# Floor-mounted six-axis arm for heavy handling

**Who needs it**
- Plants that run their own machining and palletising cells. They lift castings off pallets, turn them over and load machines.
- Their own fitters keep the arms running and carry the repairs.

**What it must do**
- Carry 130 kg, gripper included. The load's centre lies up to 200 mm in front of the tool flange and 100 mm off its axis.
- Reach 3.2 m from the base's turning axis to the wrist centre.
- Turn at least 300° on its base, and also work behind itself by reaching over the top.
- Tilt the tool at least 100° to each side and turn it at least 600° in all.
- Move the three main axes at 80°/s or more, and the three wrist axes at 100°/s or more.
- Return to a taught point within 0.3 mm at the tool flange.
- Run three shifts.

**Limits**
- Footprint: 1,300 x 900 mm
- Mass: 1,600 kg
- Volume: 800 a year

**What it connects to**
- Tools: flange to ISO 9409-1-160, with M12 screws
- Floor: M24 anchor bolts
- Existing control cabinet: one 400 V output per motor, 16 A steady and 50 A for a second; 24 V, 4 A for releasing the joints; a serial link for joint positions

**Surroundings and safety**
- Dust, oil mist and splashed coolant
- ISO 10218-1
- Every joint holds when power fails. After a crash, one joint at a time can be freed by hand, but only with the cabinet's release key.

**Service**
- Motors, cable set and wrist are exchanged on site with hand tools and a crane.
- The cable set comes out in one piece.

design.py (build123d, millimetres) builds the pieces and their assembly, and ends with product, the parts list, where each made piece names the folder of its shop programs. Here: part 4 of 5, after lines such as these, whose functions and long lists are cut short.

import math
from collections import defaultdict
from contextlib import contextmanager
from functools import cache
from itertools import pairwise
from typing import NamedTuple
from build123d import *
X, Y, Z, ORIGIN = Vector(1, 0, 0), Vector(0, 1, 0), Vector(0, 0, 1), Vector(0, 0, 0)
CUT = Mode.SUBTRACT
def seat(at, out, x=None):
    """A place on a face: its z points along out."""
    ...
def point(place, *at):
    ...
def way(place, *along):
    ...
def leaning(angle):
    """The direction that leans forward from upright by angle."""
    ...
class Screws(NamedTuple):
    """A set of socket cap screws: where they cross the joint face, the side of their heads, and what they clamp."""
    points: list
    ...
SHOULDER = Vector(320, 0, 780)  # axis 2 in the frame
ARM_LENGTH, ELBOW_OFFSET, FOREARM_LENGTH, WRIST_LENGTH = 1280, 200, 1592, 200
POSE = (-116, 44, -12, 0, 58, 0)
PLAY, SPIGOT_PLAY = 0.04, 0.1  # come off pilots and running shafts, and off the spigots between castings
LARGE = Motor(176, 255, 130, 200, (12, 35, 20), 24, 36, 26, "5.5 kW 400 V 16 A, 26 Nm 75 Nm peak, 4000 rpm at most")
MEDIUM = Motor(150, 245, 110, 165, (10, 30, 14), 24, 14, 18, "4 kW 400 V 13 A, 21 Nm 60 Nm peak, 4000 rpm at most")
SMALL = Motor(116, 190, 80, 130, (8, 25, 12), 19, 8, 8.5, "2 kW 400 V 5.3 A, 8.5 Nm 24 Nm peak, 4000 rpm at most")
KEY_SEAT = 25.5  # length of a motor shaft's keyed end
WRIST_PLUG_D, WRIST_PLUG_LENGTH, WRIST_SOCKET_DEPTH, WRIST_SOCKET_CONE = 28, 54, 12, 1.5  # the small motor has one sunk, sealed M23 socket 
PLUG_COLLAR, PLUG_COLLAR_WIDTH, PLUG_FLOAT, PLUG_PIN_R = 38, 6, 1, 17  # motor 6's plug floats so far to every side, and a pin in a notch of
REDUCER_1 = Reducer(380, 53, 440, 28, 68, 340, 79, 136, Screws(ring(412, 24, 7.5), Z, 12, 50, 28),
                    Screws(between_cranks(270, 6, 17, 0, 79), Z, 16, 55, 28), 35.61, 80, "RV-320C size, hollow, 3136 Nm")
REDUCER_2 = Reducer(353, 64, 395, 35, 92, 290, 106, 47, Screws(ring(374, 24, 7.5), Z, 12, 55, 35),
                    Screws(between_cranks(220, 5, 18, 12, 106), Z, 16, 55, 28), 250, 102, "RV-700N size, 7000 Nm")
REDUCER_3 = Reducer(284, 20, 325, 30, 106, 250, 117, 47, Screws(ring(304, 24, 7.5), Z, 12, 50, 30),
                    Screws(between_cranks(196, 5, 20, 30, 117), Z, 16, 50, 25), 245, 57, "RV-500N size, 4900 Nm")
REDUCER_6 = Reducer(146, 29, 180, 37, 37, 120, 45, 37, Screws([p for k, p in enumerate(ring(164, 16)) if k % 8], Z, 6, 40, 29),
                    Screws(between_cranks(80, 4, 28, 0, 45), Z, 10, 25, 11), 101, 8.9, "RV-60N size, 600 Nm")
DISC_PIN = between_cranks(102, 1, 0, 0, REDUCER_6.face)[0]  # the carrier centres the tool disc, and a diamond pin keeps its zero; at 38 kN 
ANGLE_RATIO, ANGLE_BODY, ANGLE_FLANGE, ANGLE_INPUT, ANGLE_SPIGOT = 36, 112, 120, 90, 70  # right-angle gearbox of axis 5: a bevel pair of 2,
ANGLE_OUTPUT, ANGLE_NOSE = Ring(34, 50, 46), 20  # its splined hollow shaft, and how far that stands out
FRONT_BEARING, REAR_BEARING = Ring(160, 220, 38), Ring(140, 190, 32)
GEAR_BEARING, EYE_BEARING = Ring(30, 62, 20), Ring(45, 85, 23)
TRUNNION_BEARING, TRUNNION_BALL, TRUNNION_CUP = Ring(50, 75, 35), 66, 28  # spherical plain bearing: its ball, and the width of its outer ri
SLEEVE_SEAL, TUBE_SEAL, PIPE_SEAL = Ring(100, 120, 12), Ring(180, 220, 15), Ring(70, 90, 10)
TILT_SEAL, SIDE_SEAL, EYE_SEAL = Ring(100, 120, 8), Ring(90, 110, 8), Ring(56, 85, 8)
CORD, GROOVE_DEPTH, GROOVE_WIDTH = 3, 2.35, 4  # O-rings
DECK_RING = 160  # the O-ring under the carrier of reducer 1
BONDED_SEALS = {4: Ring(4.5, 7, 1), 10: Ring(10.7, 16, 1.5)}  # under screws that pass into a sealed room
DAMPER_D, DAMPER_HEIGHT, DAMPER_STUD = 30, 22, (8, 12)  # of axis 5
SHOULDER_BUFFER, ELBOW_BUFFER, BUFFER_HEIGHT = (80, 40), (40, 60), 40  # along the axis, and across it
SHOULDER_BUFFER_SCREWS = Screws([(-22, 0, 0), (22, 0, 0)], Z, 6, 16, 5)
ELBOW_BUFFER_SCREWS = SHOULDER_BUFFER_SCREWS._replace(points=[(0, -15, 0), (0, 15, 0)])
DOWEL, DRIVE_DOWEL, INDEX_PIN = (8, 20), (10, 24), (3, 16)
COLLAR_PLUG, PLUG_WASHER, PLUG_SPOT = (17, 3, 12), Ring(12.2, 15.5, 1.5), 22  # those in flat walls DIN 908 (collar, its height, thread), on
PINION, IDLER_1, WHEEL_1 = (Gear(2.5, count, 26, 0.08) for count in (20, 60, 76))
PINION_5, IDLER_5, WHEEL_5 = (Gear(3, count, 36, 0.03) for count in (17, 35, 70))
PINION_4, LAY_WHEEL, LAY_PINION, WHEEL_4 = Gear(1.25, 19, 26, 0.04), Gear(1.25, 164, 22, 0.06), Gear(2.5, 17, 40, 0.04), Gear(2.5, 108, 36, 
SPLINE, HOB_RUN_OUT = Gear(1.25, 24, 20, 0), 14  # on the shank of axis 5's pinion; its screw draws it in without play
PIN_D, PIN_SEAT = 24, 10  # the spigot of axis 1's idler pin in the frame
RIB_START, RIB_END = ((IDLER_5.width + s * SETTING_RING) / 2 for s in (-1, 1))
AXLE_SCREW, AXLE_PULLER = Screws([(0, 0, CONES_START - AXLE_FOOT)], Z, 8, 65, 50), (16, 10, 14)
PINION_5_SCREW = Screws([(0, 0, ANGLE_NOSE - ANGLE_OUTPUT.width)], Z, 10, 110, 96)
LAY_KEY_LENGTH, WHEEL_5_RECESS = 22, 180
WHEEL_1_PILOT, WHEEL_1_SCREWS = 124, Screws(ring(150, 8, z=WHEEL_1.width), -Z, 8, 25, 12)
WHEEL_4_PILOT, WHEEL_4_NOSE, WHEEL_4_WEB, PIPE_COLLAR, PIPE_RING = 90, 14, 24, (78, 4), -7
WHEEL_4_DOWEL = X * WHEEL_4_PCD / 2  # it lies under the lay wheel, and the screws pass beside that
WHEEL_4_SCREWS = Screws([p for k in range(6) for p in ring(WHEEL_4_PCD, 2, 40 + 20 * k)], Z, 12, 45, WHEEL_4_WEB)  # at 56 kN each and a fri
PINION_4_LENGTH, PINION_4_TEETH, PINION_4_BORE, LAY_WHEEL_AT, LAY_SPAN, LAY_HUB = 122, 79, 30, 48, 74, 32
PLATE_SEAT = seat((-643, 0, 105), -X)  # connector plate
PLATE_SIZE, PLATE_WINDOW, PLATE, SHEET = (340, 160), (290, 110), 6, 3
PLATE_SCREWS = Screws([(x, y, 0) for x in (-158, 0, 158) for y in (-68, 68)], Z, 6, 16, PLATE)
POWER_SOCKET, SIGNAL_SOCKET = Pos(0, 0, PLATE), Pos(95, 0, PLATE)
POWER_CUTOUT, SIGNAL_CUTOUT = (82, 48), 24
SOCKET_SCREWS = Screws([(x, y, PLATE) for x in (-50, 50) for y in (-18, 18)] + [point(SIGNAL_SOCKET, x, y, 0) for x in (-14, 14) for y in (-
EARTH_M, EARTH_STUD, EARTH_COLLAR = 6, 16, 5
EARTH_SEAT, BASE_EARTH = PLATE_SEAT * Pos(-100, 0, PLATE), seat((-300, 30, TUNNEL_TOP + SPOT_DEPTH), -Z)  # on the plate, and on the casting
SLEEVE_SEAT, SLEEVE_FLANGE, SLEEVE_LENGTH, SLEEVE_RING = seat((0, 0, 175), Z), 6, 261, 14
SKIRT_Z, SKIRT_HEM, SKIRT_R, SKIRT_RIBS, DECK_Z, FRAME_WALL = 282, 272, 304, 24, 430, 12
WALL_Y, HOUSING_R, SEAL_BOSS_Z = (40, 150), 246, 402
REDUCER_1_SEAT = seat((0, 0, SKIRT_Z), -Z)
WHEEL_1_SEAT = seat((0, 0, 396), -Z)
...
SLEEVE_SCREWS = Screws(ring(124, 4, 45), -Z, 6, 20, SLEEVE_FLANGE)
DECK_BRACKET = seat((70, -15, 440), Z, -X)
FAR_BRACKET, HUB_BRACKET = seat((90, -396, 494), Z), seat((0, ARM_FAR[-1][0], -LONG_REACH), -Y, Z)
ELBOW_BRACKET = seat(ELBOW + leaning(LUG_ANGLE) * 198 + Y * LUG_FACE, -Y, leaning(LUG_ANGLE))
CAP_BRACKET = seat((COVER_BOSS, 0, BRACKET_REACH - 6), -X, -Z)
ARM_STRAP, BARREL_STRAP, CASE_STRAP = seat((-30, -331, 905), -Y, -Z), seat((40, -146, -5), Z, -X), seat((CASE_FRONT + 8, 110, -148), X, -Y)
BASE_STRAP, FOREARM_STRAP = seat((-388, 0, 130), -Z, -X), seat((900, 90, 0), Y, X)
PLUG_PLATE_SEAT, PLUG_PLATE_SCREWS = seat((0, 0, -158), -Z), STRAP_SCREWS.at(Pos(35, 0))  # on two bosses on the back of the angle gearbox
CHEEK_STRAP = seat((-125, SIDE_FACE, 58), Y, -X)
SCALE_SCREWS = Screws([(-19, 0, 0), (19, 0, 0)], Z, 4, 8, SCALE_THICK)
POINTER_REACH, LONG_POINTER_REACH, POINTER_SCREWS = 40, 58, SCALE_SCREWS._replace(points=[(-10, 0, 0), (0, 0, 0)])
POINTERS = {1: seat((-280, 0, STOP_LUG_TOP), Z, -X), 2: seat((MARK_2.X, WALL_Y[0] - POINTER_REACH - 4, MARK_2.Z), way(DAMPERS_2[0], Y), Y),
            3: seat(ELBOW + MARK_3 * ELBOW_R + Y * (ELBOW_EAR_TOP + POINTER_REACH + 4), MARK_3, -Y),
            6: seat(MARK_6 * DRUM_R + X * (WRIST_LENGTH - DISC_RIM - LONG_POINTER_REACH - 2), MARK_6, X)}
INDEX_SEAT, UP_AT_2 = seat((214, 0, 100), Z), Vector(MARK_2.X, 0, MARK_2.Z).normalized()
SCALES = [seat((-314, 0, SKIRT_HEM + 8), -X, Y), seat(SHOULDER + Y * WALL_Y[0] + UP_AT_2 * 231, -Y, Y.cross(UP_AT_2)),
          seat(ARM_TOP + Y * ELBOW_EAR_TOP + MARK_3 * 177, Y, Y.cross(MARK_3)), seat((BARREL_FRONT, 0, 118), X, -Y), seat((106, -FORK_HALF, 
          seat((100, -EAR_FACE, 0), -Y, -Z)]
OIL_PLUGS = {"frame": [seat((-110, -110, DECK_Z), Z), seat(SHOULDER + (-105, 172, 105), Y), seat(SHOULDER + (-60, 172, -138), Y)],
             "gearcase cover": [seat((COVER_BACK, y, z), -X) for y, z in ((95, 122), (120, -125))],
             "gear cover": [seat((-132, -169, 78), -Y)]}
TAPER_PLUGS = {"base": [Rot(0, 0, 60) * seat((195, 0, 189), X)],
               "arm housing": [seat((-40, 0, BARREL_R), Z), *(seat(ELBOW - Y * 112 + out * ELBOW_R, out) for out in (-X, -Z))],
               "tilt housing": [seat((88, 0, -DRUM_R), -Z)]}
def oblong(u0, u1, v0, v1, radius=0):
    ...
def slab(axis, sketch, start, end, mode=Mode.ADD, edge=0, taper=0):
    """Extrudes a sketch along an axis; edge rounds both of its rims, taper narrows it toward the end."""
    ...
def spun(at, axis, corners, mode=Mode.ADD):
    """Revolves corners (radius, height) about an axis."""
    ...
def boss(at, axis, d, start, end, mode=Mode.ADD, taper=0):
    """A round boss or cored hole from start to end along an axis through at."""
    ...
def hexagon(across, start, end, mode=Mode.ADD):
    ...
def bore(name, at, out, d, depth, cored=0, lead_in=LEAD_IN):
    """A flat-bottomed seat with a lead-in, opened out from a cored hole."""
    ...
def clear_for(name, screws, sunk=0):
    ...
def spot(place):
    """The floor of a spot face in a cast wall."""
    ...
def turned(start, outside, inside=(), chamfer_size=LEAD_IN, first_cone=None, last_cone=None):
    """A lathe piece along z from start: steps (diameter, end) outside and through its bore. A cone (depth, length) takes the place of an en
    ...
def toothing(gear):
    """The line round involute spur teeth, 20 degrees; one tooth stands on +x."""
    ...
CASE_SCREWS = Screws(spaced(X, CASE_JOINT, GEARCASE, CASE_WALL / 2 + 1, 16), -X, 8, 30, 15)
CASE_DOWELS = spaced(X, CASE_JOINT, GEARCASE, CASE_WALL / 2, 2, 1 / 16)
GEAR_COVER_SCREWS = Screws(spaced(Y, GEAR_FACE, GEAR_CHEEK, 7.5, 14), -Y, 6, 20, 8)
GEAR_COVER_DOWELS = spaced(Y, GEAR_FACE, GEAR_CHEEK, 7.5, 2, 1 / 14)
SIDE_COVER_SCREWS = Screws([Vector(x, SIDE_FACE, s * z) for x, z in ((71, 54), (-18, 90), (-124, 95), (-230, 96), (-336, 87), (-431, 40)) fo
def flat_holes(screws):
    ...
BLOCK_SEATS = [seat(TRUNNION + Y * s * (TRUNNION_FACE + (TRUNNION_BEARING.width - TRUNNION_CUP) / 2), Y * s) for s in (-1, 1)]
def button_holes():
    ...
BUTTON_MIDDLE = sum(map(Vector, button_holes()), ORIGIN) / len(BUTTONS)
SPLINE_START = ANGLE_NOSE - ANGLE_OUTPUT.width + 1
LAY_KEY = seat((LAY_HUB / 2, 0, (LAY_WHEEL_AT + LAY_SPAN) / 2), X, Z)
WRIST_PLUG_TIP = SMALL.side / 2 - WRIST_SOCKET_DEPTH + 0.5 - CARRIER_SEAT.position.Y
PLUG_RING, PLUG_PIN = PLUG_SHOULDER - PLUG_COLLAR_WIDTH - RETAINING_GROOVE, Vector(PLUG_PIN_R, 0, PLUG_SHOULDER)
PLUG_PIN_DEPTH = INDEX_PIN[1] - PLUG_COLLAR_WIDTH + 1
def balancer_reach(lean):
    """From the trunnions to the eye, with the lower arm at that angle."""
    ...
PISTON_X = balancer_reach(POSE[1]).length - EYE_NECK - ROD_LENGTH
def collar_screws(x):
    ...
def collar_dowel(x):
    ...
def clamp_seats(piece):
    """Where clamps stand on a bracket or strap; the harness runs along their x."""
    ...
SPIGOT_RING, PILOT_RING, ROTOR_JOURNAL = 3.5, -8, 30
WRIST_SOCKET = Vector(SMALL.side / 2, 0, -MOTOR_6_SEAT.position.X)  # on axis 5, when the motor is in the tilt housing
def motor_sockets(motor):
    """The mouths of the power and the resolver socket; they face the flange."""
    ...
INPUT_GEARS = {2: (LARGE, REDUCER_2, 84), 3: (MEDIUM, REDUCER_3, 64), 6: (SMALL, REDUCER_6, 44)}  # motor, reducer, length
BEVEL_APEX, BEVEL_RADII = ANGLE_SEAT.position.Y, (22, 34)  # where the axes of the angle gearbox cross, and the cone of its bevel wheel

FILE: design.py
def make_angle_gearbox():
    """Bevel-planetary servo gearbox: output along +z from its mounting face, motor on -x."""
    motor = ANGLE_SEAT.inverse() * MOTOR_5_SEAT
    neck, wall = ANGLE_OUTPUT.outside / 2 + PLAY, ANGLE_RING / 2 + CORD
    back, half, spigot = PLUG_PLATE_SEAT.position.Z + 6, SMALL.side / 2, (ANGLE_SPIGOT - PLAY) / 2
    with BuildPart() as part:
        spun(ORIGIN, Z, [(0, back), (ANGLE_BODY / 2, back, 4), (ANGLE_BODY / 2, -10), (ANGLE_FLANGE / 2, -8), (ANGLE_FLANGE / 2, 0), (wall, 0), (wall, -GROOVE_DEPTH),
                         (wall - GROOVE_WIDTH, -GROOVE_DEPTH), (wall - GROOVE_WIDTH, 0), (spigot, 0), (spigot, 17), (spigot - 1, 18), (0, 18)])
        with Locations(ANGLE_PIN):
            Hole(DOWEL[0] / 2, DOWEL[1] / 2)
        for at in PLUG_PLATE_SCREWS.at(PLUG_PLATE_SEAT).points:
            boss(at, Z, 14, 0, 8)
        boss(motor.position, X, 98, 0, 70)
        slab(X, oblong(-half, half, motor.position.Z - half, motor.position.Z + half, 12), -ANGLE_INPUT, 18 - ANGLE_INPUT)
        spun(motor.position, X, [(0, 0), (SMALL.spigot / 2, 0), (SMALL.spigot / 2, 9), (18.04, 9), (18.04, 21.9), (22.04, 21.9), (22.04, 48.1), (17.5, 48.1),
                                 (17.5, 70), (0, 70)], CUT)
        spun(ORIGIN, Z, [(0, 20), (neck, 20), (neck, -22), (46.04, -22), (46.04, -66.1), (35, -66.1), (35, BEVEL_APEX + 10), (0, BEVEL_APEX + 10)], CUT)
        for screws in (ANGLE_SCREWS, SMALL.screws.at(motor), PLUG_PLATE_SCREWS.at(PLUG_PLATE_SEAT)):
            for at in screws.points:
                boss(at, screws.out, screws.m, -18, 0, CUT)
    return part.part


def make_gearbox_shaft():
    """The output of the angle gearbox; its bevel wheel and both planetary stages are drawn with it"""
    r, floor, pilot = ANGLE_OUTPUT.outside / 2, ANGLE_NOSE - ANGLE_OUTPUT.width, SPLINE_START + SPLINE.width + 1
    cone = [(radius, BEVEL_APEX + radius / 2 + 0.3) for radius in BEVEL_RADII[::-1]]
    with BuildPart() as part:
        spun(ORIGIN, Z, [(0, ANGLE_NOSE), (r, ANGLE_NOSE), (r, -22.1), (46, -22.1), (46, -66), (cone[0][0], -66), *cone, (0, cone[1][1])])
        bore("pilot", Z * ANGLE_NOSE, Z, ANGLE_OUTPUT.bore, ANGLE_NOSE - pilot)
        boss(ORIGIN, Z, 2 * (SPLINE.radius - SPLINE.module), floor, pilot, CUT)
        slab(Z, Face(toothing(SPLINE)), floor, pilot, CUT)
        boss(ORIGIN, Z, PINION_5_SCREW.m, floor - 20, floor, CUT)
    return part.part


def make_damper():
    m, stud = DAMPER_STUD
    with BuildPart() as part:
        spun(ORIGIN, Z, [(0, -stud), (m / 2, -stud), (m / 2, 0), (DAMPER_D / 2, 0), (DAMPER_D / 2 - 3, DAMPER_HEIGHT, 4), (0, DAMPER_HEIGHT)])
    return part.part


def make_buffer(size, screws, height=BUFFER_HEIGHT):
    """Polyurethane, bonded to a steel plate on which its screws bear."""
    with BuildPart() as part:
        with BuildSketch():
            RectangleRounded(*size, 6)
        extrude(amount=height, taper=4)
        clear_for("buffer screws", screws, height)
    return part.part


def make_wrist_plug():
    notch = INDEX_PIN[0] / 2 + PLUG_FLOAT
    with BuildPart() as part:
        turned(0, [(WRIST_PLUG_D, WRIST_PLUG_LENGTH - PLUG_COLLAR_WIDTH), (PLUG_COLLAR, WRIST_PLUG_LENGTH)], chamfer_size=0.2, first_cone=(1, 2))
        slab(Z, oblong(PLUG_PIN_R - notch, PLUG_COLLAR, -notch, notch), WRIST_PLUG_LENGTH - PLUG_COLLAR_WIDTH, WRIST_PLUG_LENGTH, CUT)
        boss(ORIGIN, Z, 21, 0, 10, CUT)
    return part.part


def make_rod_nut():
    with BuildPart() as part:
        hexagon(41, 0, 24)
        boss(ORIGIN, Z, ROD_M, 0, 24, CUT)
    return part.part


def make_spacer(length):
    with BuildPart() as part:
        hexagon(7, 0, length)
        boss(ORIGIN, Z, 4, -8, 0)
        boss(ORIGIN, Z, 4, length - 9, length, CUT)
    return part.part


def make_grommet(size):
    lip, r, rim, wall = size.bore / 2, size.outside / 2 + GROMMET_SQUEEZE, size.outside / 2 + GROMMET_LIP, size.width - GROMMET_SQUEEZE
    with BuildPart() as part:
        spun(ORIGIN, Z, [(lip, 3, 2), (rim, 3, 2), (rim, 0), (r, 0), (r, -wall), (r + 2, -wall), (r - 2, -wall - 5), (lip, -wall - 5, 2)])
    return part.part


def make_cable_clamp(piece):
    """A hinged band along x, drawn shut by the screw in its lug, on a tapped foot."""
    d, high = CABLE_CLAMPS[piece]
    with BuildPart() as part:
        boss(Z * high, X, d + 2 * CLAMP_BAND, -TONGUE / 2, TONGUE / 2)
        slab(X, oblong(-4, 4, high, high + d / 2 + 9, 2), -5, 5)
        boss(ORIGIN, Z, 13, 0, high)
        boss(Z * high, X, d, -TONGUE / 2, TONGUE / 2, CUT)
        boss(ORIGIN, Z, CLAMP_FOOT.m, 0, 9, CUT)
    return part.part


def make_button_cap():
    with BuildPart() as part:
        spun(ORIGIN, Z, [(4.5, -1.5), (6, -1.5), (6.6, 0), (6, 0), (6, SHEET), (9, SHEET), (8, SHEET + 4, 2), (0, SHEET + 4), (0, -BUTTON_STEM), (2.5, -BUTTON_STEM),
                         (2.5, SHEET + 2.5), (4.5, SHEET + 2.5)])
    return part.part


def make_battery():
    with BuildPart() as part:
        with BuildSketch():
            RectangleRounded(84, 14, 4)
            flat_holes(BATTERY_SCREWS)
        extrude(amount=BATTERY_SCREWS.grip)
        slab(Z, oblong(-BATTERY[0] / 2, BATTERY[0] / 2, -BATTERY[1] / 2, BATTERY[1] / 2, 3), 0, BATTERY[2])
    return part.part

def socket(place, flange, body, inward, outward):
    """A panel socket with a flange for four screws."""
    holes = [p - place.position for p in map(Vector, SOCKET_SCREWS.points) if abs(p.X - place.position.X) < flange[0] / 2]
    with BuildPart() as part:
        with BuildSketch():
            RectangleRounded(*flange, 4)
            flat_holes(SOCKET_SCREWS._replace(points=holes))
        extrude(amount=SOCKET_SCREWS.grip)
        slab(Z, body, -inward, outward)
        slab(Z, Face(body.wire().offset_2d(-2)), 8, outward, CUT)
    return part.part


SOCKET_DEPTH = 20


def make_power_socket():
    w, h = (size / 2 - 0.5 for size in POWER_CUTOUT)
    return socket(POWER_SOCKET, (112, 58), oblong(-w, w, -h, h, 4), SOCKET_DEPTH, 28)


def make_signal_socket():
    return socket(SIGNAL_SOCKET, (38, 38), Face(Wire.make_circle(SIGNAL_CUTOUT / 2 - 0.5)), SOCKET_DEPTH, 24)


def make_earth_stud():
    with BuildPart() as part:
        boss(ORIGIN, Z, EARTH_M, -EARTH_STUD, 18)
        hexagon(13, 0, EARTH_COLLAR)
    return part.part


# ================================================================ where the links stand
BASE = Location()
FRAME = Rot(0, 0, POSE[0])
ARM = FRAME * Pos(SHOULDER) * Rot(0, POSE[1], 0)
HOUSING = ARM * Pos(ARM_TOP) * Rot(0, POSE[2], 0) * Pos(-ELBOW)
FOREARM = HOUSING * Rot(POSE[3], 0, 0)
WRIST = FOREARM * Pos(FOREARM_LENGTH, 0, 0)
TILT = WRIST * Rot(0, POSE[4], 0)
DISC = TILT * Rot(POSE[5], 0, 0)
BALANCER = FRAME * seat(TRUNNION, balancer_reach(POSE[1]).normalized().cross(Y), balancer_reach(POSE[1]).normalized())

# ================================================================ order of assembly
places, bodies, joins, order, bought_screws = defaultdict(list), defaultdict(list, base=[]), [], [], {}
benches = [order]
FLIP = Rot(180, 0, 0)


def new(piece, body, place):
    """One more copy of a piece; gives its name."""
    places[piece].append(place)
    bodies[body].append(f"{piece}-{len(places[piece])}")
    return bodies[body][-1]


def step(copies, *moves):
    """A step of the order; moves lead from the copies' place outward."""
    how = {"path": list(moves)} if len(moves) > 1 else {"from": moves[0].normalized(), "travel": round(moves[0].length)} if moves else {}
    benches[-1].append({"put": list(copies), **how})


def put(piece, body, place, travel=0, along=Z, join=None):
    """Fits one copy, which comes from travel along an axis of its own."""
    copy = new(piece, body, place)
    step([copy], *[way(place, along) * travel] * bool(travel))
    if join:
        joins.append([copy, *join])
    return copy


def fasten(screws, body, place, travel=30, *further):
    piece = f"Screw M{screws.m}x{screws.length}"
    bought_screws[piece] = {"bought": f"ISO4762 M{screws.m}x{screws.length}"}
    step([new(piece, body, place * seat(p, screws.out)) for p in screws.heads], way(place, screws.out) * (screws.length + travel), *further)


def fasten_sealed(screws, body, place):
    step([new(f"Bonded seal M{screws.m}", body, place * seat(p, screws.out)) for p in screws.heads], way(place, screws.out) * 60)
    fasten(screws._replace(grip=screws.grip + BONDED_SEALS[screws.m].width), body, place)


def dowels(points, out, body, link, holder, piece="Dowel", size=DOWEL):
    copies = [new(piece, body, link * seat(p - out * size[1] / 2, out)) for p in points]
    step(copies, way(link, out) * 30)
    joins.extend([copy, holder, "press"] for copy in copies)


def diamond_pin(at, datum, out, body, link, holder, piece="Diamond pin", size=DOWEL):
    """Its reliefs look along the line to the datum, a dowel or a spigot."""
    put(piece, body, link * seat(at - out * size[1] / 2, out, (datum - at).normalized()), 30, join=(holder, "press"))


def cover_pins(points, out, body, link, holder):
    """A round dowel locates a cover, and a diamond pin clocks it."""
    dowels(points[:1], out, body, link, holder)
    diamond_pin(points[1], points[0], out, body, link, holder)


def fasten_collar(x):
    """The screws of a forearm collar are laid on the tube one by one."""
    for at in collar_screws(x).points:
        fasten(collar_screws(x)._replace(points=[at]), "forearm", FOREARM, 30, way(FOREARM, 0, at.Y, at.Z))


def begin():
    """Starts a group that is built aside."""
    benches.append([])


def end(name, *moves):
    steps = benches.pop()
    benches[-1].append({"group": name, "steps": steps})
    step(["@" + name], *moves)


def bearing(name, place, outer, inner, travel):
    """Both rings of a bearing; outer and inner name the body and the copy that each ring is pressed to, if any."""
    rings = [new(f"{name} {side} ring", body, place) for side, (body, _) in (("outer", outer), ("inner", inner))]
    joins.extend([copy, holder, "press"] for copy, (_, holder) in zip(rings, (outer, inner)) if holder)
    step(rings, way(place, Z) * travel)  # a taper roller's cup and cone are pressed on apart


def o_ring(pilot, body, place, travel):
    put(f"O-ring {pilot - 5}", body, place, travel)


def gearbox(axis, reducer, case, carrier, *moves):
    """Builds a reducer with its O-ring and the cap of its centre hole aside, and seats it; case and carrier name a body and a place."""
    begin()
    parts = [new(f"Reducer {axis} case", *case), new(f"Reducer {axis} carrier", *carrier)]
    step(parts)
    o_ring(reducer.pilot, case[0], case[1] * Pos(0, 0, PILOT_RING), -reducer.back - 20)
    put(f"Sealing cap {reducer.hollow}", carrier[0], carrier[1] * Pos(0, 0, reducer.face), 20, join=(parts[1], "press"))
    end(f"gearbox {axis}", *moves)


def motor(axis, body, place, gear, length=0, phase=0, washer=False, moves=(Z * -160,)):
    """Builds a motor with its gear aside, seats it and screws it on; without a length, the gear is a gearbox's input that is already there."""
    size, unit = MOTORS[axis]
    rotor, turned_to = f"rotor {axis}", place * Rot(0, 0, phase)
    shoulder = turned_to * Pos(0, 0, unit.shoulder)
    begin()
    parts = [new(f"{size} motor stator", body, place), new(f"{size} motor rotor", rotor, turned_to)]
    step(parts + [new(f"{size} motor {inner}", body, place) for inner in ("brake", "resolver")])
    o_ring(unit.spigot, body, place * Pos(0, 0, SPIGOT_RING), 80)
    parts.append(put(gear, rotor, shoulder, 40) if length else gear)
    if washer:
        put("End washer", rotor, shoulder * Pos(0, 0, length), 20)
    if length:
        grip = length + 4 * washer - KEY_SEAT
        fasten(Screws([(0, 0, KEY_SEAT)], Z, 8, 10 * math.ceil((grip + 13) / 10), grip), rotor, shoulder)
    end(f"motor {axis}", *(way(place, move) for move in moves))
    fasten(unit.screws, body, place, unit.length)
    motors[axis] = (*parts, place)


def meshed(gear, place, mate, mate_place, mate_phase=0):
    """How far a gear is turned on its seat, so that its teeth lie in the gaps of its mate."""
    toward = (mate_place.inverse() * place).position
    line = math.degrees(math.atan2(toward.Y, toward.X))
    return line + 180 + (180 + (line - mate_phase) * mate.teeth) / gear.teeth


def hold(clamps, piece, body, place, inward=False, across=False):
    """A cable bracket or strap with its clamps, given by the names of their holds. inward turns it over, so that the harness lies behind its seat; across turns a clamp on its screw."""
    turned_to = place * Pos(0, 0, SHEET) * FLIP if inward else place
    begin()
    put(piece, body, turned_to)
    for (name, clamp), foot in zip(clamps.items(), clamp_seats(piece)):
        foot = turned_to * foot * Rot(0, 0, 90 * across)
        holds[name] = {"by": put(clamp, body, foot, 30), "at": point(foot, 0, 0, CABLE_CLAMPS[clamp][1]), "along": way(foot, X)}
        fasten(CLAMP_FOOT, body, foot, 10)
    end(f"{name} clamp", way(place, Z) * 100)
    fasten(STRAP_SCREWS if piece == "Cable strap" else BRACKET_SCREWS, body, place)


def tie(name, copy, place, x, y, clear):
    holds[name] = {"tie": copy, "at": point(place, x, y, SHEET + clear), "along": way(place, X)}


def scale_plate(axis, body, link):
    put("Calibration scale", body, link * SCALES[axis - 1], 20)
    fasten(SCALE_SCREWS, body, link * SCALES[axis - 1], 10)


def pointer_plate(axis, body, link, piece="Pointer"):
    put(piece, body, link * POINTERS[axis], 20)
    fasten(POINTER_SCREWS, body, link * POINTERS[axis], 10)


def plugs_and_dampers(body, link, plugged=None, dampers=()):
    for place in OIL_PLUGS.get(plugged, ()):
        put("Plug washer", body, link * spot(place), 30)
        put("Oil plug", body, link * spot(place) * Pos(0, 0, PLUG_WASHER.width), 30)
    for place in TAPER_PLUGS.get(plugged, ()):
        put("Taper plug", body, link * place, 30)
    for place in dampers:
        put("Damper", body, link * place, 25)


MOTORS = {1: ("Large", LARGE), 2: ("Large", LARGE), 3: ("Medium", MEDIUM), 4: ("Medium", MEDIUM), 5: ("Small", SMALL), 6: ("Small", SMALL)}
motors, holds = {}, {}


def build_turret():
    """Axis 1 is built upside down on the frame, and the base is bolted on from below."""
    begin()
    put("Frame", "frame", FRAME)
    plugs_and_dampers("frame", FRAME, "frame")
    put("Sleeve seal", "frame", FRAME * seat((0, 0, SEAL_BOSS_Z + SLEEVE_SEAL.width), -Z), 180, join=("Frame-1", "press"))
    begin()
    idler = put("Axis 1 idler", "idler 1", FRAME * IDLER_1_SEAT * Rot(0, 0, IDLER_1_PHASE))
    bearing("Gear bearing", FRAME * IDLER_PIN_SEAT, ("idler 1", idler), ("frame", None), 40)
    put("Idler pin", "frame", FRAME * IDLER_PIN_SEAT, 60)
    end("idler 1", Z * -(PIN_SEAT + 1), way(FRAME, -Y) * 70, Z * -150)
    fasten_sealed(IDLER_SCREW, "frame", FRAME * IDLER_PIN_SEAT)
    put("Stop pin", "frame", FRAME * STOP_PIN_SEAT, 80)
    put("Stop pin screw", "frame", FRAME * STOP_SCREW_SEAT, 40)
    put("Stop sleeve", "frame", FRAME * STOP_PIN_SEAT * Pos(0, 0, 1), 50, join=("Stop pin-1", "press"))
    scale_plate(1, "frame", FRAME)
    begin()
    at = FRAME * REDUCER_1_SEAT
    step([new("Reducer 1 case", "frame", at), new("Reducer 1 carrier", "base", REDUCER_1_SEAT), new("Reducer 1 centre gear", "wheel 1", at)])
    o_ring(REDUCER_1.pilot, "frame", at * Pos(0, 0, PILOT_RING), -110)
    put("Axis 1 wheel", "wheel 1", FRAME * WHEEL_1_SEAT, -40)
    fasten(WHEEL_1_SCREWS, "wheel 1", FRAME * WHEEL_1_SEAT)
    end("gearbox 1", Z * -170)
    fasten(REDUCER_1.screws, "frame", at)
    begin()
    put("Base", "base", BASE)
    plugs_and_dampers("base", BASE, "base")
    put(f"O-ring {DECK_RING}", "base", REDUCER_1_SEAT * Pos(0, 0, REDUCER_1.face + GROOVE_DEPTH / 2), -20)
    pointer_plate(1, "base", BASE)
    put("Earth stud", "base", BASE_EARTH, 30)
    hold({"sockets": "Large clamp"}, "Cable strap", "base", BASE_STRAP)
    end("base", Z * -80)
    fasten(REDUCER_1.carrier_screws, "base", REDUCER_1_SEAT, 180)
    begin()
    put("Cable sleeve", "base", SLEEVE_SEAT)
    o_ring(SLEEVE_SEAL.bore, "base", SLEEVE_SEAT * Pos(0, 0, SLEEVE_RING), SLEEVE_LENGTH)
    end("sleeve", Z * -460)
    fasten(SLEEVE_SCREWS, "base", SLEEVE_SEAT)
    end("turret")


def build_shoulder():
    for piece, seats in (("Grommet", GROMMETS), ("Trunk grommet", TRUNK_GROMMETS)):
        for name, place in seats.items():
            copy = put(piece, "frame", FRAME * place, 30, join=("Frame-1", "snap"))
            holds[name] = {"by": copy, "at": point(FRAME * place, 0, 0, -FRAME_WALL / 2), "along": way(FRAME * place, Z)}
    hold({"deck": "Large clamp"}, "Cable bracket", "frame", FRAME * DECK_BRACKET)
    hold({"far wall": "Medium clamp"}, "Cable bracket", "frame", FRAME * FAR_BRACKET, across=True)
    scale_plate(2, "frame", FRAME)
    at = FRAME * REDUCER_2_SEAT
    hub = ARM * Pos(-SHOULDER) * REDUCER_2_SEAT
    gearbox(2, REDUCER_2, ("frame", at), ("lower arm", hub), way(at, Z) * 180, Z * 500)
    fasten(REDUCER_2.screws, "frame", at, 80, Z * 500)
    begin()
    put("Lower arm", "lower arm", ARM)
    for pieces, screws, seats in ((STOPS_2, SHOULDER_BUFFER_SCREWS, DAMPERS_2), (["Elbow buffer"] * 2, ELBOW_BUFFER_SCREWS, DAMPERS_3)):
        for piece, place in zip(pieces, seats):
            put(piece, "lower arm", ARM * place, 25)
            fasten(screws, "lower arm", ARM * place)
    pointer_plate(2, "lower arm", ARM)
    scale_plate(3, "lower arm", ARM)
    end("lower arm", way(at, Z) * 10, way(ARM, Z) * 520)
    fasten(REDUCER_2.carrier_screws, "lower arm", hub, 400)
    put("Earth stud", "lower arm", ARM * ARM_EARTH, 300)
    hold({"hub": "Medium clamp"}, "Hub bracket", "lower arm", ARM * HUB_BRACKET, inward=True)
    hold({"arm": "Medium clamp"}, "Cable strap", "lower arm", ARM * ARM_STRAP)


def build_upper_arm():
    body, wheel, lay = "arm housing", FOREARM * WHEEL_4_SEAT, HOUSING * LAY_SEAT
    lay_phase = meshed(LAY_PINION, LAY_SEAT, WHEEL_4, WHEEL_4_SEAT)
    begin()
    housing = put("Arm housing", body, HOUSING)
    plugs_and_dampers(body, HOUSING, "arm housing")
    pointer_plate(3, body, HOUSING)
    hold({"barrel": "Small clamp"}, "Cable strap", body, HOUSING * BARREL_STRAP)
    hold({"gearcase": "Small clamp"}, "Cable strap", body, HOUSING * CASE_STRAP)
    front = HOUSING * seat((FRONT_BEARING_X, 0, 0), X)
    bearing("Front bearing", front, (body, housing), ("forearm", "Tube shaft-1"), 80)
    put("Tube seal", body, HOUSING * seat((BARREL_FRONT - 1, 0, 0), -X), -40, join=(housing, "press"))
    scale_plate(4, body, HOUSING)
    tube = put("Tube shaft", "forearm", FOREARM, 460, X)
    dowels([INDEX_SEAT.position], Z, "forearm", FOREARM, tube, "Index pin", INDEX_PIN)
    bearing("Rear bearing", wheel * Pos(0, 0, -REAR_BEARING.width), (body, housing), ("forearm", "Tube shaft-1"), 120)
    diamond_pin(WHEEL_4_DOWEL, ORIGIN, Z, "forearm", wheel, tube, "Drive dowel", DRIVE_DOWEL)
    begin()
    shaft = lay * Rot(0, 0, lay_phase)
    put("Lay shaft", "lay shaft", shaft)
    put("Key", "lay shaft", shaft * LAY_KEY, 20)
    put("Lay wheel", "lay shaft", shaft * Pos(0, 0, LAY_WHEEL_AT), 60, join=("Lay shaft-1", "press"))
    for z, travel in ((-GEAR_BEARING.width, -40), (LAY_SPAN, 40)):
        bearing("Gear bearing", lay * Pos(0, 0, z), (body, None), ("lay shaft", "Lay shaft-1"), travel)
    begin()
    put("Axis 4 wheel", "forearm", wheel)
    put("Axis 4 setting ring", "forearm", wheel, -30)
    o_ring(WHEEL_4_PILOT, "forearm", wheel * Pos(0, 0, -WHEEL_4_NOSE / 2), -20)
    end("axis 4 wheel", (wheel.position - lay.position).normalized() * 100)
    end("axis 4 gears", way(wheel, Z) * 110)  # the wheel's rim lies between the lay wheel and a bearing, so both gears slide in together, in mesh
    begin()
    put("Cable pipe", "forearm", wheel * Pos(0, 0, WHEEL_4_WEB), join=("Axis 4 wheel-1", "press"))
    o_ring(PIPE_SEAL.bore, "forearm", wheel * Pos(0, 0, WHEEL_4_WEB + PIPE_RING), -20)
    end("cable pipe", way(wheel, Z) * 100)
    fasten(WHEEL_4_SCREWS, "forearm", wheel)
    cover_pins(CASE_DOWELS, -X, body, HOUSING, housing)
    begin()
    cover = put("Gearcase cover", body, HOUSING)
    put("Pipe seal", body, wheel * Pos(0, 0, LAY_SPAN + PIPE_SEAL.width + 2) * FLIP, 40, join=(cover, "press"))
    put("Pinion 4 bearing", body, HOUSING * PINION_4_SUPPORT, -40, join=(cover, "press"))
    plugs_and_dampers(body, HOUSING, "gearcase cover")
    end("gearcase cover", way(lay, Z) * 70)
    fasten(CASE_SCREWS, body, HOUSING)
    at = HOUSING * REDUCER_3_SEAT
    head = ARM * Pos(ARM_TOP - ELBOW) * REDUCER_3_SEAT
    gearbox(3, REDUCER_3, (body, at), ("lower arm", head), way(at, Z) * 200)
    fasten(REDUCER_3.screws, body, at)
    motor(3, body, HOUSING * MOTOR_3_SEAT, "Reducer 3 input gear", INPUT_GEARS[3][2], moves=[Z * -450])
    motor(4, body, HOUSING * MOTOR_4_SEAT * Rot(0, 0, -90), "Axis 4 pinion", PINION_4_LENGTH, 90 + meshed(PINION_4, MOTOR_4_SEAT, LAY_WHEEL, LAY_SEAT, lay_phase),
          moves=[Z * -40, Y * 7, Z * -120])
    end("upper arm", way(at, -Z) * 160)
    fasten(REDUCER_3.carrier_screws, "lower arm", head)
    hold({"elbow": "Small clamp", "guide": "Medium clamp"}, "Elbow guide", body, HOUSING * ELBOW_BRACKET)
    dowels(collar_dowel(COLLAR_X), X, "forearm", FOREARM, tube)
    extension = put("Arm extension", "forearm", FOREARM, 40, X)
    dowels(collar_dowel(WRIST_X), X, "forearm", FOREARM, extension)
    fasten_collar(COLLAR_X)


def build_wrist():
    body, phase = "forearm", meshed(IDLER_5, IDLER_5_SEAT, WHEEL_5, WHEEL_5_SEAT, -POSE[4])
    begin()
    fork = put("Wrist housing", body, WRIST)
    plugs_and_dampers(body, WRIST, dampers=DAMPERS_5)
    scale_plate(5, body, WRIST)
    for piece, side, seal in (("Tilt seal", -Y, TILT_SEAL), ("Side seal", Y, SIDE_SEAL)):
        put(piece, body, WRIST * seat(side * (TILT_BEARING_Y - seal.width - 1), side), 80, join=(fork, "press"))
    sleeve = TILT * seat(Y * -EAR_FACE, -Y)
    begin()
    put("Seal sleeve", "tilt housing", sleeve)
    put(f"O-ring {SEAL_SLEEVE.bore - 1}", "tilt housing", sleeve * Pos(0, 0, SEAL_SLEEVE_RING), 20)
    end("seal sleeve", way(sleeve, Z) * 80)
    gear_side, far_side = (WRIST * seat(side * TILT_BEARING_Y, side) for side in (-Y, Y))
    bearing("Tilt bearing", gear_side, (body, fork), ("tilt housing", "Axis 5 wheel-1"), 70)
    put("Side bearing outer ring", body, far_side, 70, join=(fork, "press"))
    put("Clamp ring", body, WRIST * CLAMP_SEAT, 60)
    fasten(CLAMP_SCREWS, body, WRIST * CLAMP_SEAT)
    angle, axle = WRIST * ANGLE_SEAT, WRIST * IDLER_5_SEAT
    shaft = angle * Rot(0, 0, meshed(PINION_5, PINION_5_SEAT, IDLER_5, IDLER_5_SEAT, phase))
    begin()
    step([new("Angle gearbox", body, angle), new("Angle gearbox shaft", "pinion 5", shaft),
          new("Angle gearbox pinion", "rotor 5", WRIST * MOTOR_5_SEAT * Pos(0, 0, SMALL.shoulder))])
    put(f"O-ring {ANGLE_RING}", body, angle * Pos(0, 0, -GROOVE_DEPTH / 2), 70)
    diamond_pin(ANGLE_PIN, ORIGIN, Z, body, angle, "Angle gearbox-1")
    put("Axis 5 pinion", "pinion 5", shaft, 80)
    fasten(PINION_5_SCREW, "pinion 5", shaft)
    end("gearbox 5", way(WRIST, Y) * 320)
    step([new("Gearbox washer", body, angle * Pos(at)) for at in ANGLE_SCREWS.heads], way(angle, Z) * 60)
    fasten(ANGLE_SCREWS._replace(grip=ANGLE_SCREWS.grip + ANGLE_WASHER.width), body, angle)
    begin()
    idler = put("Axis 5 idler", "idler 5", axle * Rot(0, 0, phase))
    bearing("Idler bearing", axle * Pos(0, 0, RIB_START) * FLIP, ("idler 5", idler), (body, "Idler axle-1"), 40)
    put("Axis 5 setting ring", body, axle * Pos(0, 0, RIB_START), 40)
    bearing("Idler bearing", axle * Pos(0, 0, RIB_END), ("idler 5", idler), (body, "Idler axle-1"), 40)
    put("Idler axle", body, axle, 80, join=(fork, "press"))
    end("idler 5", way(axle, Z) * 70)
    fasten(AXLE_SCREW, body, axle)
    motor(5, body, WRIST * MOTOR_5_SEAT, "Angle gearbox pinion-1", moves=[Z * -280])
    plate, strap = angle * PLUG_PLATE_SEAT, WRIST * CHEEK_STRAP * Pos(0, 0, SHEET) * FLIP
    tie("gearbox", put("Plug plate", body, plate, 100), plate, *TRUNK_TIE, 7)
    fasten(PLUG_PLATE_SCREWS, body, plate)
    for axis, (_, y) in PLUG_PAIRS.items():
        tie(f"lead {axis}", "Plug plate-1", plate, PLUG_TIE, y, 6)
    tie("cheek", put("Cable strap", body, strap, -100), strap, STRAP_HOLD - 12, 0, 5)
    fasten(STRAP_SCREWS, body, WRIST * CHEEK_STRAP)
    begin()
    put("Tilt housing", "tilt housing", TILT)
    plugs_and_dampers("tilt housing", TILT, "tilt housing")
    scale_plate(6, "tilt housing", TILT)
    at = TILT * REDUCER_6_SEAT
    gearbox(6, REDUCER_6, ("tilt housing", at), ("tool disc", DISC * REDUCER_6_SEAT), way(at, Z) * 60)
    fasten(REDUCER_6.screws, "tilt housing", at)
    diamond_pin(DISC_PIN, Z * REDUCER_6.face, Z, "tool disc", DISC * REDUCER_6_SEAT, "Reducer 6 carrier-1")
    put("Tool disc", "tool disc", DISC * REDUCER_6_SEAT, 30)
    fasten(REDUCER_6.carrier_screws, "tool disc", DISC * REDUCER_6_SEAT)
    pointer_plate(6, "tilt housing", TILT, "Long pointer")
    motor(6, "tilt housing", TILT * MOTOR_6_SEAT, "Reducer 6 input gear", INPUT_GEARS[6][2], moves=[Z * -220])
    end("tilt housing", way(WRIST, X) * 300)
    hub, hollow = (TILT * place for place in JOURNAL_SEATS)
    begin()
    diamond_pin(WHEEL_5_DOWEL, ORIGIN, -Z, "tilt housing", hub, put("Axis 5 wheel", "tilt housing", hub), "Drive dowel", DRIVE_DOWEL)
    end("axis 5 wheel", way(hub, Z) * 100)
    fasten(WHEEL_5_SCREWS, "tilt housing", hub)
    begin()
    trunnion = put("Hollow journal", "tilt housing", hollow)
    put("Side bearing inner ring", "tilt housing", far_side, -60, join=(trunnion, "press"))
    end("hollow journal", way(hollow, Z) * 100)
    fasten(JOURNAL_SCREWS, "tilt housing", hollow)
    put(f"Sealing cap {WHEEL_5_RECESS}", "tilt housing", TILT * WHEEL_5_SEAT * Pos(0, 0, WHEEL_5.width), 30, join=("Axis 5 wheel-1", "press"))
    cover_pins(GEAR_COVER_DOWELS, -Y, body, WRIST, fork)
    begin()
    cover = put("Gear cover", body, WRIST)
    put("Pinion 5 bearing", body, WRIST * PINION_5_SUPPORT, -50, join=(cover, "press"))
    end("gear cover", way(WRIST, -Y) * 50)
    fasten(GEAR_COVER_SCREWS, body, WRIST)
    plugs_and_dampers(body, WRIST, "gear cover")
    step([new("Short spacer", "tilt housing", TILT * CARRIER_SEAT * Pos(x, y)) for x, y, _ in CARRIER_SCREWS.points], way(WRIST, Y) * 30)
    begin()
    carrier = put("Cable carrier", "tilt housing", TILT * CARRIER_SEAT)
    o_ring(JOURNAL_BORE, "tilt housing", TILT * CARRIER_SEAT * Pos(0, 0, CARRIER_RING), -70)
    put("Index pin", "tilt housing", TILT * CARRIER_SEAT * Pos(PLUG_PIN + Z * (PLUG_PIN_DEPTH - INDEX_PIN[1])), -40, join=(carrier, "press"))
    put("Wrist plug", "tilt housing", TILT * CARRIER_SEAT * Pos(0, 0, WRIST_PLUG_TIP), -50)
    put("Retaining ring", "tilt housing", TILT * CARRIER_SEAT * Pos(0, 0, PLUG_RING), -60, join=(carrier, "snap"))
    end("cable carrier", way(WRIST, Y) * 100)
    fasten(CARRIER_SCREWS, "tilt housing", TILT * CARRIER_SEAT)
    end("wrist", way(WRIST, X) * 60)
    fasten_collar(WRIST_X)

def build_balancer():
    piston = BALANCER * seat((PISTON_X, 0, 0), X)
    eye = BALANCER * seat((PISTON_X + ROD_LENGTH + EYE_NECK, 0, 0), -Y)
    guide = BALANCER * GUIDE_SEAT
    begin()
    put("Balancer housing", "balancer", BALANCER)
    begin()
    sleeve = put("Guide sleeve", "balancer", guide)
    for place in (Pos(0, 0, GUIDE_MOUTH), Pos(0, 0, GUIDE_END) * FLIP):
        put("Bush", "balancer", guide * place, 90, join=(sleeve, "press"))
    put("Rod wiper", "balancer", guide * Pos(0, 0, GUIDE_MOUTH + BUSH_FLANGE[1]), 60, join=(sleeve, "press"))
    put("Grease nipple", "balancer", guide * NIPPLE_SEAT, 20)
    put("Grease screw", "balancer", guide * GREASE_PORT * Pos(0, 0, -0.2), 20)
    end("guide", way(guide, Z) * 200)
    fasten(GUIDE_SCREWS, "balancer", guide)
    for piece in SPRINGS:
        put(piece, "balancer", piston * Pos(0, 0, -SPRING_SEAT), -600)
    begin()
    put("Piston rod", "piston", piston)
    put("Piston", "piston", piston, -90)
    put("Rod nut", "piston", piston * Pos(0, 0, -PISTON_HUB) * FLIP, 40)
    end("piston", way(piston, -Z) * 700)
    begin()
    head = put("Rod eye", "piston", eye)
    bearing("Eye bearing", eye * Pos(0, 0, -EYE_BEARING.width / 2), ("piston", head), ("lower arm", "Eye shaft-1"), 60)
    for place in (eye, eye * FLIP):
        put("Eye seal", "piston", place * Pos(0, 0, -EYE_WIDTH / 2), -20, join=(head, "press"))
    for place in GREASE_SCREWS:
        put("Grease screw", "piston", eye * place, 20)
    put("Eye spacer", "lower arm", ARM * EYE_SEAT, -40)
    end("eye", way(piston, Z) * 80)
    put("End plate", "balancer", BALANCER * END_SEAT, 40)
    fasten(END_SCREWS, "balancer", BALANCER * END_SEAT)
    put("Rear cap", "balancer", BALANCER * END_SEAT * Pos(0, 0, END_PLATE), 40)
    fasten(REAR_CAP_SCREWS, "balancer", BALANCER * END_SEAT)
    for k, place in enumerate(BLOCK_SEATS):
        begin()
        block = put("Trunnion block", "frame", FRAME * place)
        bearing("Trunnion bearing", FRAME * place * Pos(0, 0, TRUNNION_CUP / 2), ("frame", block), ("balancer", None), -60)
        end(f"trunnion block {k + 1}", way(FRAME * place, Z) * 70)
    end("balancer", way(FRAME, -X) * 20, way(BALANCER, -X) * 60, Z * 60, way(FRAME, -X) * 500)
    for place in BLOCK_SEATS:
        fasten(BLOCK_SCREWS, "frame", FRAME * place)
    put("Eye shaft", "lower arm", ARM * EYE_SEAT, 220)
    put("Eye washer", "lower arm", ARM * EYE_SEAT * Pos(0, 0, EYE_SHAFT_END), 100)
    fasten(EYE_SCREW, "lower arm", ARM * EYE_SEAT, 80)
    step([new("Jack plug", "balancer", BALANCER * END_SEAT * Pos(at)) for at in JACK_HOLES], way(BALANCER, -X) * 30)


def build_electrics():
    """Boards and battery go in and come out past motor 1."""
    measuring, brake = FRAME * MEASURING_SEAT, FRAME * BRAKE_SEAT
    out = way(measuring, Z)
    motor(1, "frame", FRAME * MOTOR_1_SEAT, "Drive pinion", PINION.width, meshed(PINION, MOTOR_1_SEAT, IDLER_1, IDLER_1_SEAT, IDLER_1_PHASE), True)
    step([new("Short spacer", "frame", measuring * Pos(x, y, -SHORT_SPACER)) for x, y in BOARD_HOLES + PLUG_END_HOLES], out * 120)
    step([new("Measurement board", "frame", measuring)], out * 90, way(FRAME, -X) * 70, out * 40)
    fasten(Screws([(x, y, 0) for x, y in PLUG_END_HOLES], Z, 4, 8, BOARD_THICK), "frame", measuring)
    put("Battery", "frame", FRAME * BATTERY_SEAT, 120)
    fasten(BATTERY_SCREWS, "frame", FRAME * BATTERY_SEAT)
    step([new("Long spacer", "frame", measuring * Pos(x, y, BOARD_THICK)) for x, y in BOARD_HOLES], out * 120)
    put("Brake board", "frame", brake, 40)
    fasten(Screws([(x, y, 0) for x, y in BOARD_HOLES], Z, 4, 8, BOARD_THICK), "frame", brake)
    put("Cable guard", "frame", FRAME * GUARD_SEAT, 40)
    fasten(GUARD_SCREWS, "frame", FRAME * GUARD_SEAT)
    motor(2, "frame", FRAME * MOTOR_2_SEAT, "Reducer 2 input gear", INPUT_GEARS[2][2])


def close_covers():
    """Follows the harness, so that its clamps and the backs of the sockets are reached through the windows."""
    begin()
    put("Connector plate", "base", PLATE_SEAT)
    put("Power socket", "base", PLATE_SEAT * POWER_SOCKET, 40)
    put("Signal socket", "base", PLATE_SEAT * SIGNAL_SOCKET, 40)
    fasten(SOCKET_SCREWS, "base", PLATE_SEAT)
    put("Earth stud", "base", EARTH_SEAT, 30)
    end("connectors", -X * 160)
    fasten(PLATE_SCREWS, "base", PLATE_SEAT)
    window, out = FRAME * BOARD_COVER_SEAT, way(FRAME, Y)
    lid = window * Pos(0, 0, GASKET_SET)
    guard = lid * Pos(BUTTON_MIDDLE + Z * SHEET)
    step([new("Board gasket", "frame", window)], out * 12, way(FRAME, -X) * 130)
    begin()
    cover = put("Board cover", "frame", lid)
    for x, y in button_holes():
        put("Button cap", "frame", lid * Pos(x, y), 15, join=(cover, "snap"))
    put("Button guard", "frame", guard, 20)
    fasten_sealed(BUTTON_GUARD_SCREWS, "frame", guard)
    end("board cover", out * 12, way(FRAME, -X) * 130)
    bolts = [new("Cover bolt", "frame", window * Pos(at)) for at in BOARD_COVER_SCREWS.heads]
    step(bolts[:2], out * (BOARD_COVER_SCREWS.length + 1), Z * 220)
    step(bolts[2:], out * 40)
    # These two are clamped on the harness outside, and then pushed in with it and screwed down
    hold({"pipe": "Small clamp"}, "Cable bracket", "arm housing", HOUSING * CAP_BRACKET, inward=True)
    hold({"forearm": "Small clamp"}, "Cable strap", "forearm", FOREARM * FOREARM_STRAP, inward=True)
    put("Cable cap", "arm housing", HOUSING * CAP_SEAT, 70)
    fasten(CAP_SCREWS, "arm housing", HOUSING * CAP_SEAT)
    put("Forearm cover", "forearm", FOREARM, 40, Y)
    fasten(DUCT_SCREWS, "forearm", FOREARM)
    put("Side cover", "forearm", WRIST, 70, Y)
    fasten(SIDE_COVER_SCREWS, "forearm", WRIST)


IDLER_1_PHASE = meshed(IDLER_1, IDLER_1_SEAT, WHEEL_1, WHEEL_1_SEAT)


# ================================================================ wiring
# Rails, all from the cabinet through the two sockets in the base:
#   six drive outputs, 400 V three-phase: 16 A for motors 1 and 2 (4 mm2), 13 A for 3 and 4 (2.5 mm2), 5.3 A for 5 and 6 (1 mm2), each with its earth;
#   BRAKE, 24 V 3.5 A, switched by the cabinet's brake contactor: to the brake board, and through its diodes to the six brakes;
#   +24V, 24 V 3.5 A, the service supply: to the brake board, whose six buttons lift one brake each, but only while the cabinet's release key holds ENABLE;
#   SENSE reports the buttons' rail to the cabinet, which refuses to start if it is live without the key;
#   +24VM, 24 V 0.2 A, with the RS-485 pair: to the measurement board, which reads the six resolvers and is backed by the battery.
# A motor draws three times its current for under a second as it speeds up. The cabinet fuses every rail, and each board has a fuse on its supply.
# The six thermistors lie in one loop. The cabinet's two-channel stop circuit cuts the drive outputs, BRAKE and ENABLE.
# Connector plate, base and lower arm have a 4 mm2 earth lead each, on a stud in a bare spot face; the other links are earthed through their motors.
# Every wire and jacket in the bundle is insulated for 600 V. Signals run in screened twisted pairs; each screen's drain wire has a pin at both ends,
# and is earthed to the frame at the measurement board.
# No phase lies bare: as far as the wrist all run in closed polyurethane conduit or sleeve, lined with a copper screen, and the motor plugs' glands seal and grip on the conduit.
# Where an axis twists the harness, its members lie loose and greased in the conduit, between two rubber-lined clamps, and are set neutral at mid-range.
# Axis 1 twists them 193 degrees a metre and axis 4 233. Robot cable bears 180 at 10 across, and more as it is thinner: the thickest member is 5.7.
CONDUITS = (23, 21, 16, 10)  # bores: through axis 1, up the arm, branch, motor tail
BRAKE_OHMS = (32, 32, 40, 40, 60, 60)
MOTOR_WIRES = {"Large": (4, 16), "Medium": (2.5, 13), "Small": (1, 5.3)}  # mm2, A
MOTOR_PINS = (("U", 1, "brown"), ("V", 4, "black"), ("W", 3, "grey"), ("PE", 2, "green-yellow"))  # M23 servo insert: 2 is the leading earth contact
RESOLVER_COLOURS = ("white", "brown", "green", "yellow", "grey", "pink", "clear")
BRAKE_NETS = ("+24V", "GND", "BRAKE", "ENABLE", "SENSE")
BUS_NETS = ("+24VM", "GND", "BUS_A", "BUS_B", "SHIELD")


def resolver_nets(axis):
    """Three pairs and the drain wire; axes 1 to 3 and 4 to 6 have an exciter each."""
    return [f"{pair}_{leg}" for pair in (f"EXC{(axis + 2) // 3}", f"SIN{axis}", f"COS{axis}") for leg in "PN"] + ["SHIELD"]


def resolver_pins(axis):
    """The pins of those nets on the measurement board: the legs of a pair lie one above the other, and the drain wires in the last columns."""
    row, place = MEASURING_HEADERS[(axis + 2) // 3][1], (axis - 1) % 3
    return [3 * place + pair + above for pair in (1, 2, 3) for above in (0, row)] + [(10, 11, row + 10)[place]]


def wrist_plug(axis, out, mate):
    """One half of a plug pair in the wrist. It is flat enough to pass motor 5 and the cable pipe, so the harness goes in and comes out whole."""
    plate = WRIST * ANGLE_SEAT * PLUG_PLATE_SEAT
    return {"on": "Plug plate-1", "by": "Mini-Fit 2x8", "at": point(plate, *PLUG_PAIRS[axis], SHEET + 6), "out": way(plate, out), "row": way(plate, Y), "mates": mate,
            "keyed": f"housing key {axis - 4}"}


def harness_ends():
    ends = {name: {"on": "Connector plate-1", "drawn": drawn, "by": by, "at": point(PLATE_SEAT * place, 0, 0, -SOCKET_DEPTH), "out": X, **more}
            for name, drawn, by, place, more in (("power", "Power socket-1", "heavy-duty 40", POWER_SOCKET, {"amps": 16}), ("bus", "Signal socket-1", "M23 6", SIGNAL_SOCKET, {}))}
    ends["earth"] = {"on": "Earth stud-3", "by": "ring M6", "at": point(EARTH_SEAT, 0, 0, -PLATE), "out": Y, "row": X}
    for name, copy, place, out in (("base earth", "Earth stud-1", BASE_EARTH, -X), ("arm earth", "Earth stud-2", ARM * ARM_EARTH, way(ARM, -leaning(60)))):
        ends[name] = {"on": copy, "by": "ring M6", "at": point(place, 0, 0, EARTH_COLLAR), "out": out, "row": way(place, Z)}
    for name, copy, ref in (("brake supply", "Brake board-1", "J1"), ("brakes", "Brake board-1", "J2"), ("link", "Measurement board-1", "J1"),
                            ("resolvers 1-3", "Measurement board-1", "J2"), ("resolvers 4-6", "Measurement board-1", "J3")):
        ends[name] = {"board": copy, "ref": ref}
    for axis in PLUG_PAIRS:
        ends[f"motor {axis}"] = wrist_plug(axis, -X, f"Motor {axis} lead.plug")
    for axis in range(1, 5):
        stator, _, _, place = motors[axis]
        for name, by, at in zip(("motor", "resolver"), ("M23 8", "M23 7"), motor_sockets(MOTORS[axis][1])):
            ends[f"{name} {axis}"] = {"on": stator, "by": by, "at": point(place, at), "out": way(place, Z), "row": way(place, Y)}
    return ends


def harness_cores():
    """The single wires and the screened cables."""
    wires = [["PE", f"power.{30 + k}", f"{stud}.1", "4 mm2 PTFE flex 600 V green-yellow"] for k, stud in enumerate(("earth", "base earth", "arm earth"))]
    for k, (net, colour) in enumerate(zip(BRAKE_NETS, ("red", "blue", "orange", "pink", "yellow"))):
        mm2, amps = (0.75, 3.5) if k < 3 else (0.25, 0.01)
        wires.append([net, f"power.{33 + k}", f"brake supply.{k + 1}", f"{mm2} mm2 PTFE flex 600 V {colour}", amps])
    cables = [{"kind": "5x0.14 screened robot cable 600 V, two twisted pairs and drain wire", "from": "bus", "to": "link",
               "cores": [[net, str(k + 1), str(k + 1), RESOLVER_COLOURS[k], 0.2] for k, net in enumerate(BUS_NETS)]}]
    loop = ["power.28", *(f"motor {axis}.{pin}" for axis in MOTORS for pin in (7, 8)), "power.29"]
    wires += [[f"PTC{k}", a, b, "0.25 mm2 PTFE flex 600 V violet", 0.01] for k, (a, b) in enumerate(zip(loop[::2], loop[1::2]))]
    for axis, (size, _) in MOTORS.items():
        (mm2, amps), plug = MOTOR_WIRES[size], f"motor {axis}"
        for k, (phase, pin, colour) in enumerate(MOTOR_PINS):
            net = phase if phase == "PE" else f"{phase}{axis}"
            wires.append([net, f"power.{4 * axis - 3 + k}", f"{plug}.{pin}", f"{mm2} mm2 PTFE flex 600 V {colour}", *[amps] * (net != "PE")])
        for net, pin, to, colour in ((f"BRAKE{axis}", axis, 5, "white"), ("GND", axis + 6, 6, "blue")):
            wires.append([net, f"brakes.{pin}", f"{plug}.{to}", f"0.5 mm2 PTFE flex 600 V {colour}", 24 / BRAKE_OHMS[axis - 1]])
        header = "resolvers 1-3" if axis < 4 else "resolvers 4-6"
        to, pin = (plug, 9) if axis > 4 else (f"resolver {axis}", 1)
        cables.append({"kind": "7x0.14 screened robot cable 600 V, three twisted pairs and drain wire", "from": header, "to": to,
                       "cores": [[net, str(resolver_pins(axis)[k]), str(pin + k), RESOLVER_COLOURS[k], 0.03] for k, net in enumerate(resolver_nets(axis))]})
    return wires, cables


def harnesses():
    def led(link, *points):
        return [point(link, p) for p in points]

    def sleeved(*via):
        return {"via": list(via), "cover": "sleeve"}

    def hosed(bore, *via):
        return {"via": list(via), "cover": f"conduit {bore}"}

    def held(runs):
        return {name: at for name, at in stations.items() if any(name in [stop for stop in (run["via"] if isinstance(run, dict) else run) if isinstance(stop, str)] for run in runs)}

    def wrist_lead(axis, end, *via):
        """A finished lead from a plug pair to its motor, pin for pin; it lies in braid inside the closed wrist."""
        plug, runs = f"motor {axis}", [{"via": ["plug", 35, f"lead {axis}", *via, "motor"], "cover": "braid"}]
        cores = [[net, pin.replace(plug, "plug"), pin.replace(plug, "motor"), *rest] for net, a, b, *rest in wires for pin in (a, b) if pin.startswith(plug)]
        resolver = next(cable for cable in cables if cable["to"] == plug)
        return {"name": f"Motor {axis} lead", "after": "@cable carrier", "ends": {"plug": wrist_plug(axis, X, f"Manipulator.{plug}"), "motor": end}, "holds": held(runs), "runs": runs,
                "wires": cores, "cables": [{**resolver, "from": "plug", "to": "motor", "cores": [[net, pin, pin, *rest] for net, _, pin, *rest in resolver["cores"]]}]}

    breakouts = {"window": (FRAME, (60, 105, 505), X), "riser": (FRAME, (110, 112, 585), Z), "boards": (FRAME, (45, 82, 660), X),
                 "elbow fork": (HOUSING, (-172, -72, -160), Y), "at motor 4": (HOUSING, (-146, 130, -167), Y), "cap": (HOUSING, (-343, 0, -58), Z)}
    stations = holds | {name: {"at": point(link, at), "along": way(link, along).normalized()} for name, (link, at, along) in breakouts.items()}
    wide, trunk, branch, tail = CONDUITS
    runs = [sleeved("power", 215, "sockets"), ["bus", 245, "sockets"], ["earth", 270, *led(BASE, (-600, -65, 105)), "sockets"], ["sockets", 185, "base earth"],
            hosed(wide, "sockets", 880, *led(BASE, (-250, 0, 55), (-100, 0, 45), (-12, 0, 130), (0, 0, 250)), "deck"),  # twists along axis 1
            sleeved("deck", 125, "wall in", 155, *led(FRAME, (0, 100, 560)), "window", 155, *led(FRAME, (145, 90, 535)), "wall out"),
            sleeved("window", 205, *led(FRAME, (-60, 95, 495)), "to motor 1"), hosed(tail, "to motor 1", 185, "motor 1"), ["to motor 1", 155, "resolver 1"],
            ["window", 105, "riser", 110, "boards"], sleeved("riser", 125, *led(FRAME, (80, 98, 640)), "to motor 2"),
            hosed(tail, "to motor 2", 265, *led(FRAME, (110, 215, 700)), "motor 2"), ["to motor 2", 290, *led(FRAME, (110, 222, 715)), "resolver 2"],
            ["boards", 115, "link"], ["boards", 115, "resolvers 1-3"], ["boards", 125, "resolvers 4-6"],
            ["boards", 175, *led(FRAME, (-35, 115, 635)), "brake supply"], ["boards", 170, *led(FRAME, (-35, 115, 661)), "brakes"],
            hosed(trunk, "wall out", 445, "far wall", 545, *led(FRAME, (165, -465, 580), (232, -505, 668), (305, -450, 765), (320, -330, 780)), "hub"),  # twists along axis 2
            ["hub", 235, *led(ARM, (-40, -170, 30)), "arm earth"],
            hosed(trunk, "hub", 925, *led(ARM, (0, -180, 80), (20, -190, 300), (-15, -235, 520), (-30, -305, 650)), "arm"),
            hosed(trunk, "arm", 665, *led(ARM, (-45, -359, 1100), (-10, -355, 1260), (70, -352, 1340)), "guide"),  # bends across axis 3
            sleeved("guide", 165, *led(HOUSING * ELBOW_BRACKET, (56, 0, 130)), "elbow"),
            sleeved("elbow", 480, *led(HOUSING, (250, -175, -70), (200, -143, 5), (100, -145, 26)), "barrel", 275, *led(HOUSING, (-125, -144, -5), (-162, -128, -100)), "elbow fork"),
            hosed(tail, "elbow fork", 145, "motor 3"), ["elbow fork", 130, "resolver 3"],
            hosed(branch, "elbow fork", 92, "gearcase", 121, "at motor 4"), hosed(tail, "at motor 4", 126, "motor 4"), ["at motor 4", 170, "resolver 4"],
            hosed(branch, "elbow fork", 330, *led(HOUSING, (-205, -20, -188), (-300, 0, -188), (-343, 0, -130)), "cap"), sleeved("cap", 130, *led(HOUSING, (-325, 0, -14)), "pipe"),
            hosed(branch, "pipe", 1290, *led(FOREARM, (300, 0, -20), (800, 50, 0)), "forearm"),  # twists along axis 4
            sleeved("forearm", 265, *led(WRIST, (-490, 67, -14), (-397, 70, -25)), "gearbox"), ["gearbox", 90, "motor 5"], ["gearbox", 77, "motor 6"]]
    wires, cables = harness_cores()
    battery, carrier, (stator, _, _, place) = FRAME * BATTERY_SEAT, TILT * CARRIER_SEAT, motors[5]
    return [{"name": "Manipulator", "after": "@motor 2", "ends": harness_ends(), "holds": held(runs), "runs": runs, "wires": wires, "cables": cables},
            wrist_lead(5, {"on": stator, "by": "M23 15", "at": point(place, WRIST_SOCKET - X * WRIST_SOCKET_DEPTH), "out": way(place, X), "row": way(place, Z),
                           "exit": way(WRIST, 1, 0, -1).normalized()}, 330, *led(WRIST, (-176, 76, -12), (-215, 90, -54), (-325, 96, -60))),
            wrist_lead(6, {"on": motors[6][0], "drawn": "Cable carrier-1", "by": "M23 15", "at": point(carrier, CARRIER_MOUTH), "out": way(carrier, Y)},
                       160, *led(WRIST, (-168, 96, 14)), "cheek",  # and on in a rolling loop
                       650, *led(WRIST, (-300, 122, 56), (-350, 138, 0), (-295, 152, -52), (-120, 156, -50), (0, 156, -49), (35, 156, -35))),
            {"name": "Battery lead", "after": "Battery-1",
             "ends": {"cells": {"on": "Battery-1", "by": "lead", "at": point(battery, -BATTERY[0] / 2, 0, 13), "out": way(battery, -X)}, "board": {"board": "Measurement board-1", "ref": "J4"}},
             "runs": [["cells", 110, *led(FRAME, (-85, 85, 570), (-95, 108, 592)), "board"]],
             "wires": [["BATTERY", "cells.1", "board.1", "AWG24 red", 0.02], ["GND", "cells.2", "board.2", "AWG24 black", 0.02]]}]


# ================================================================ joints and drives
def hinge(name, on, moves, place, **more):
    return {"name": name, "type": "hinge", "on": on, "moves": moves, "at": place.position, "axis": way(place, Z), **more}
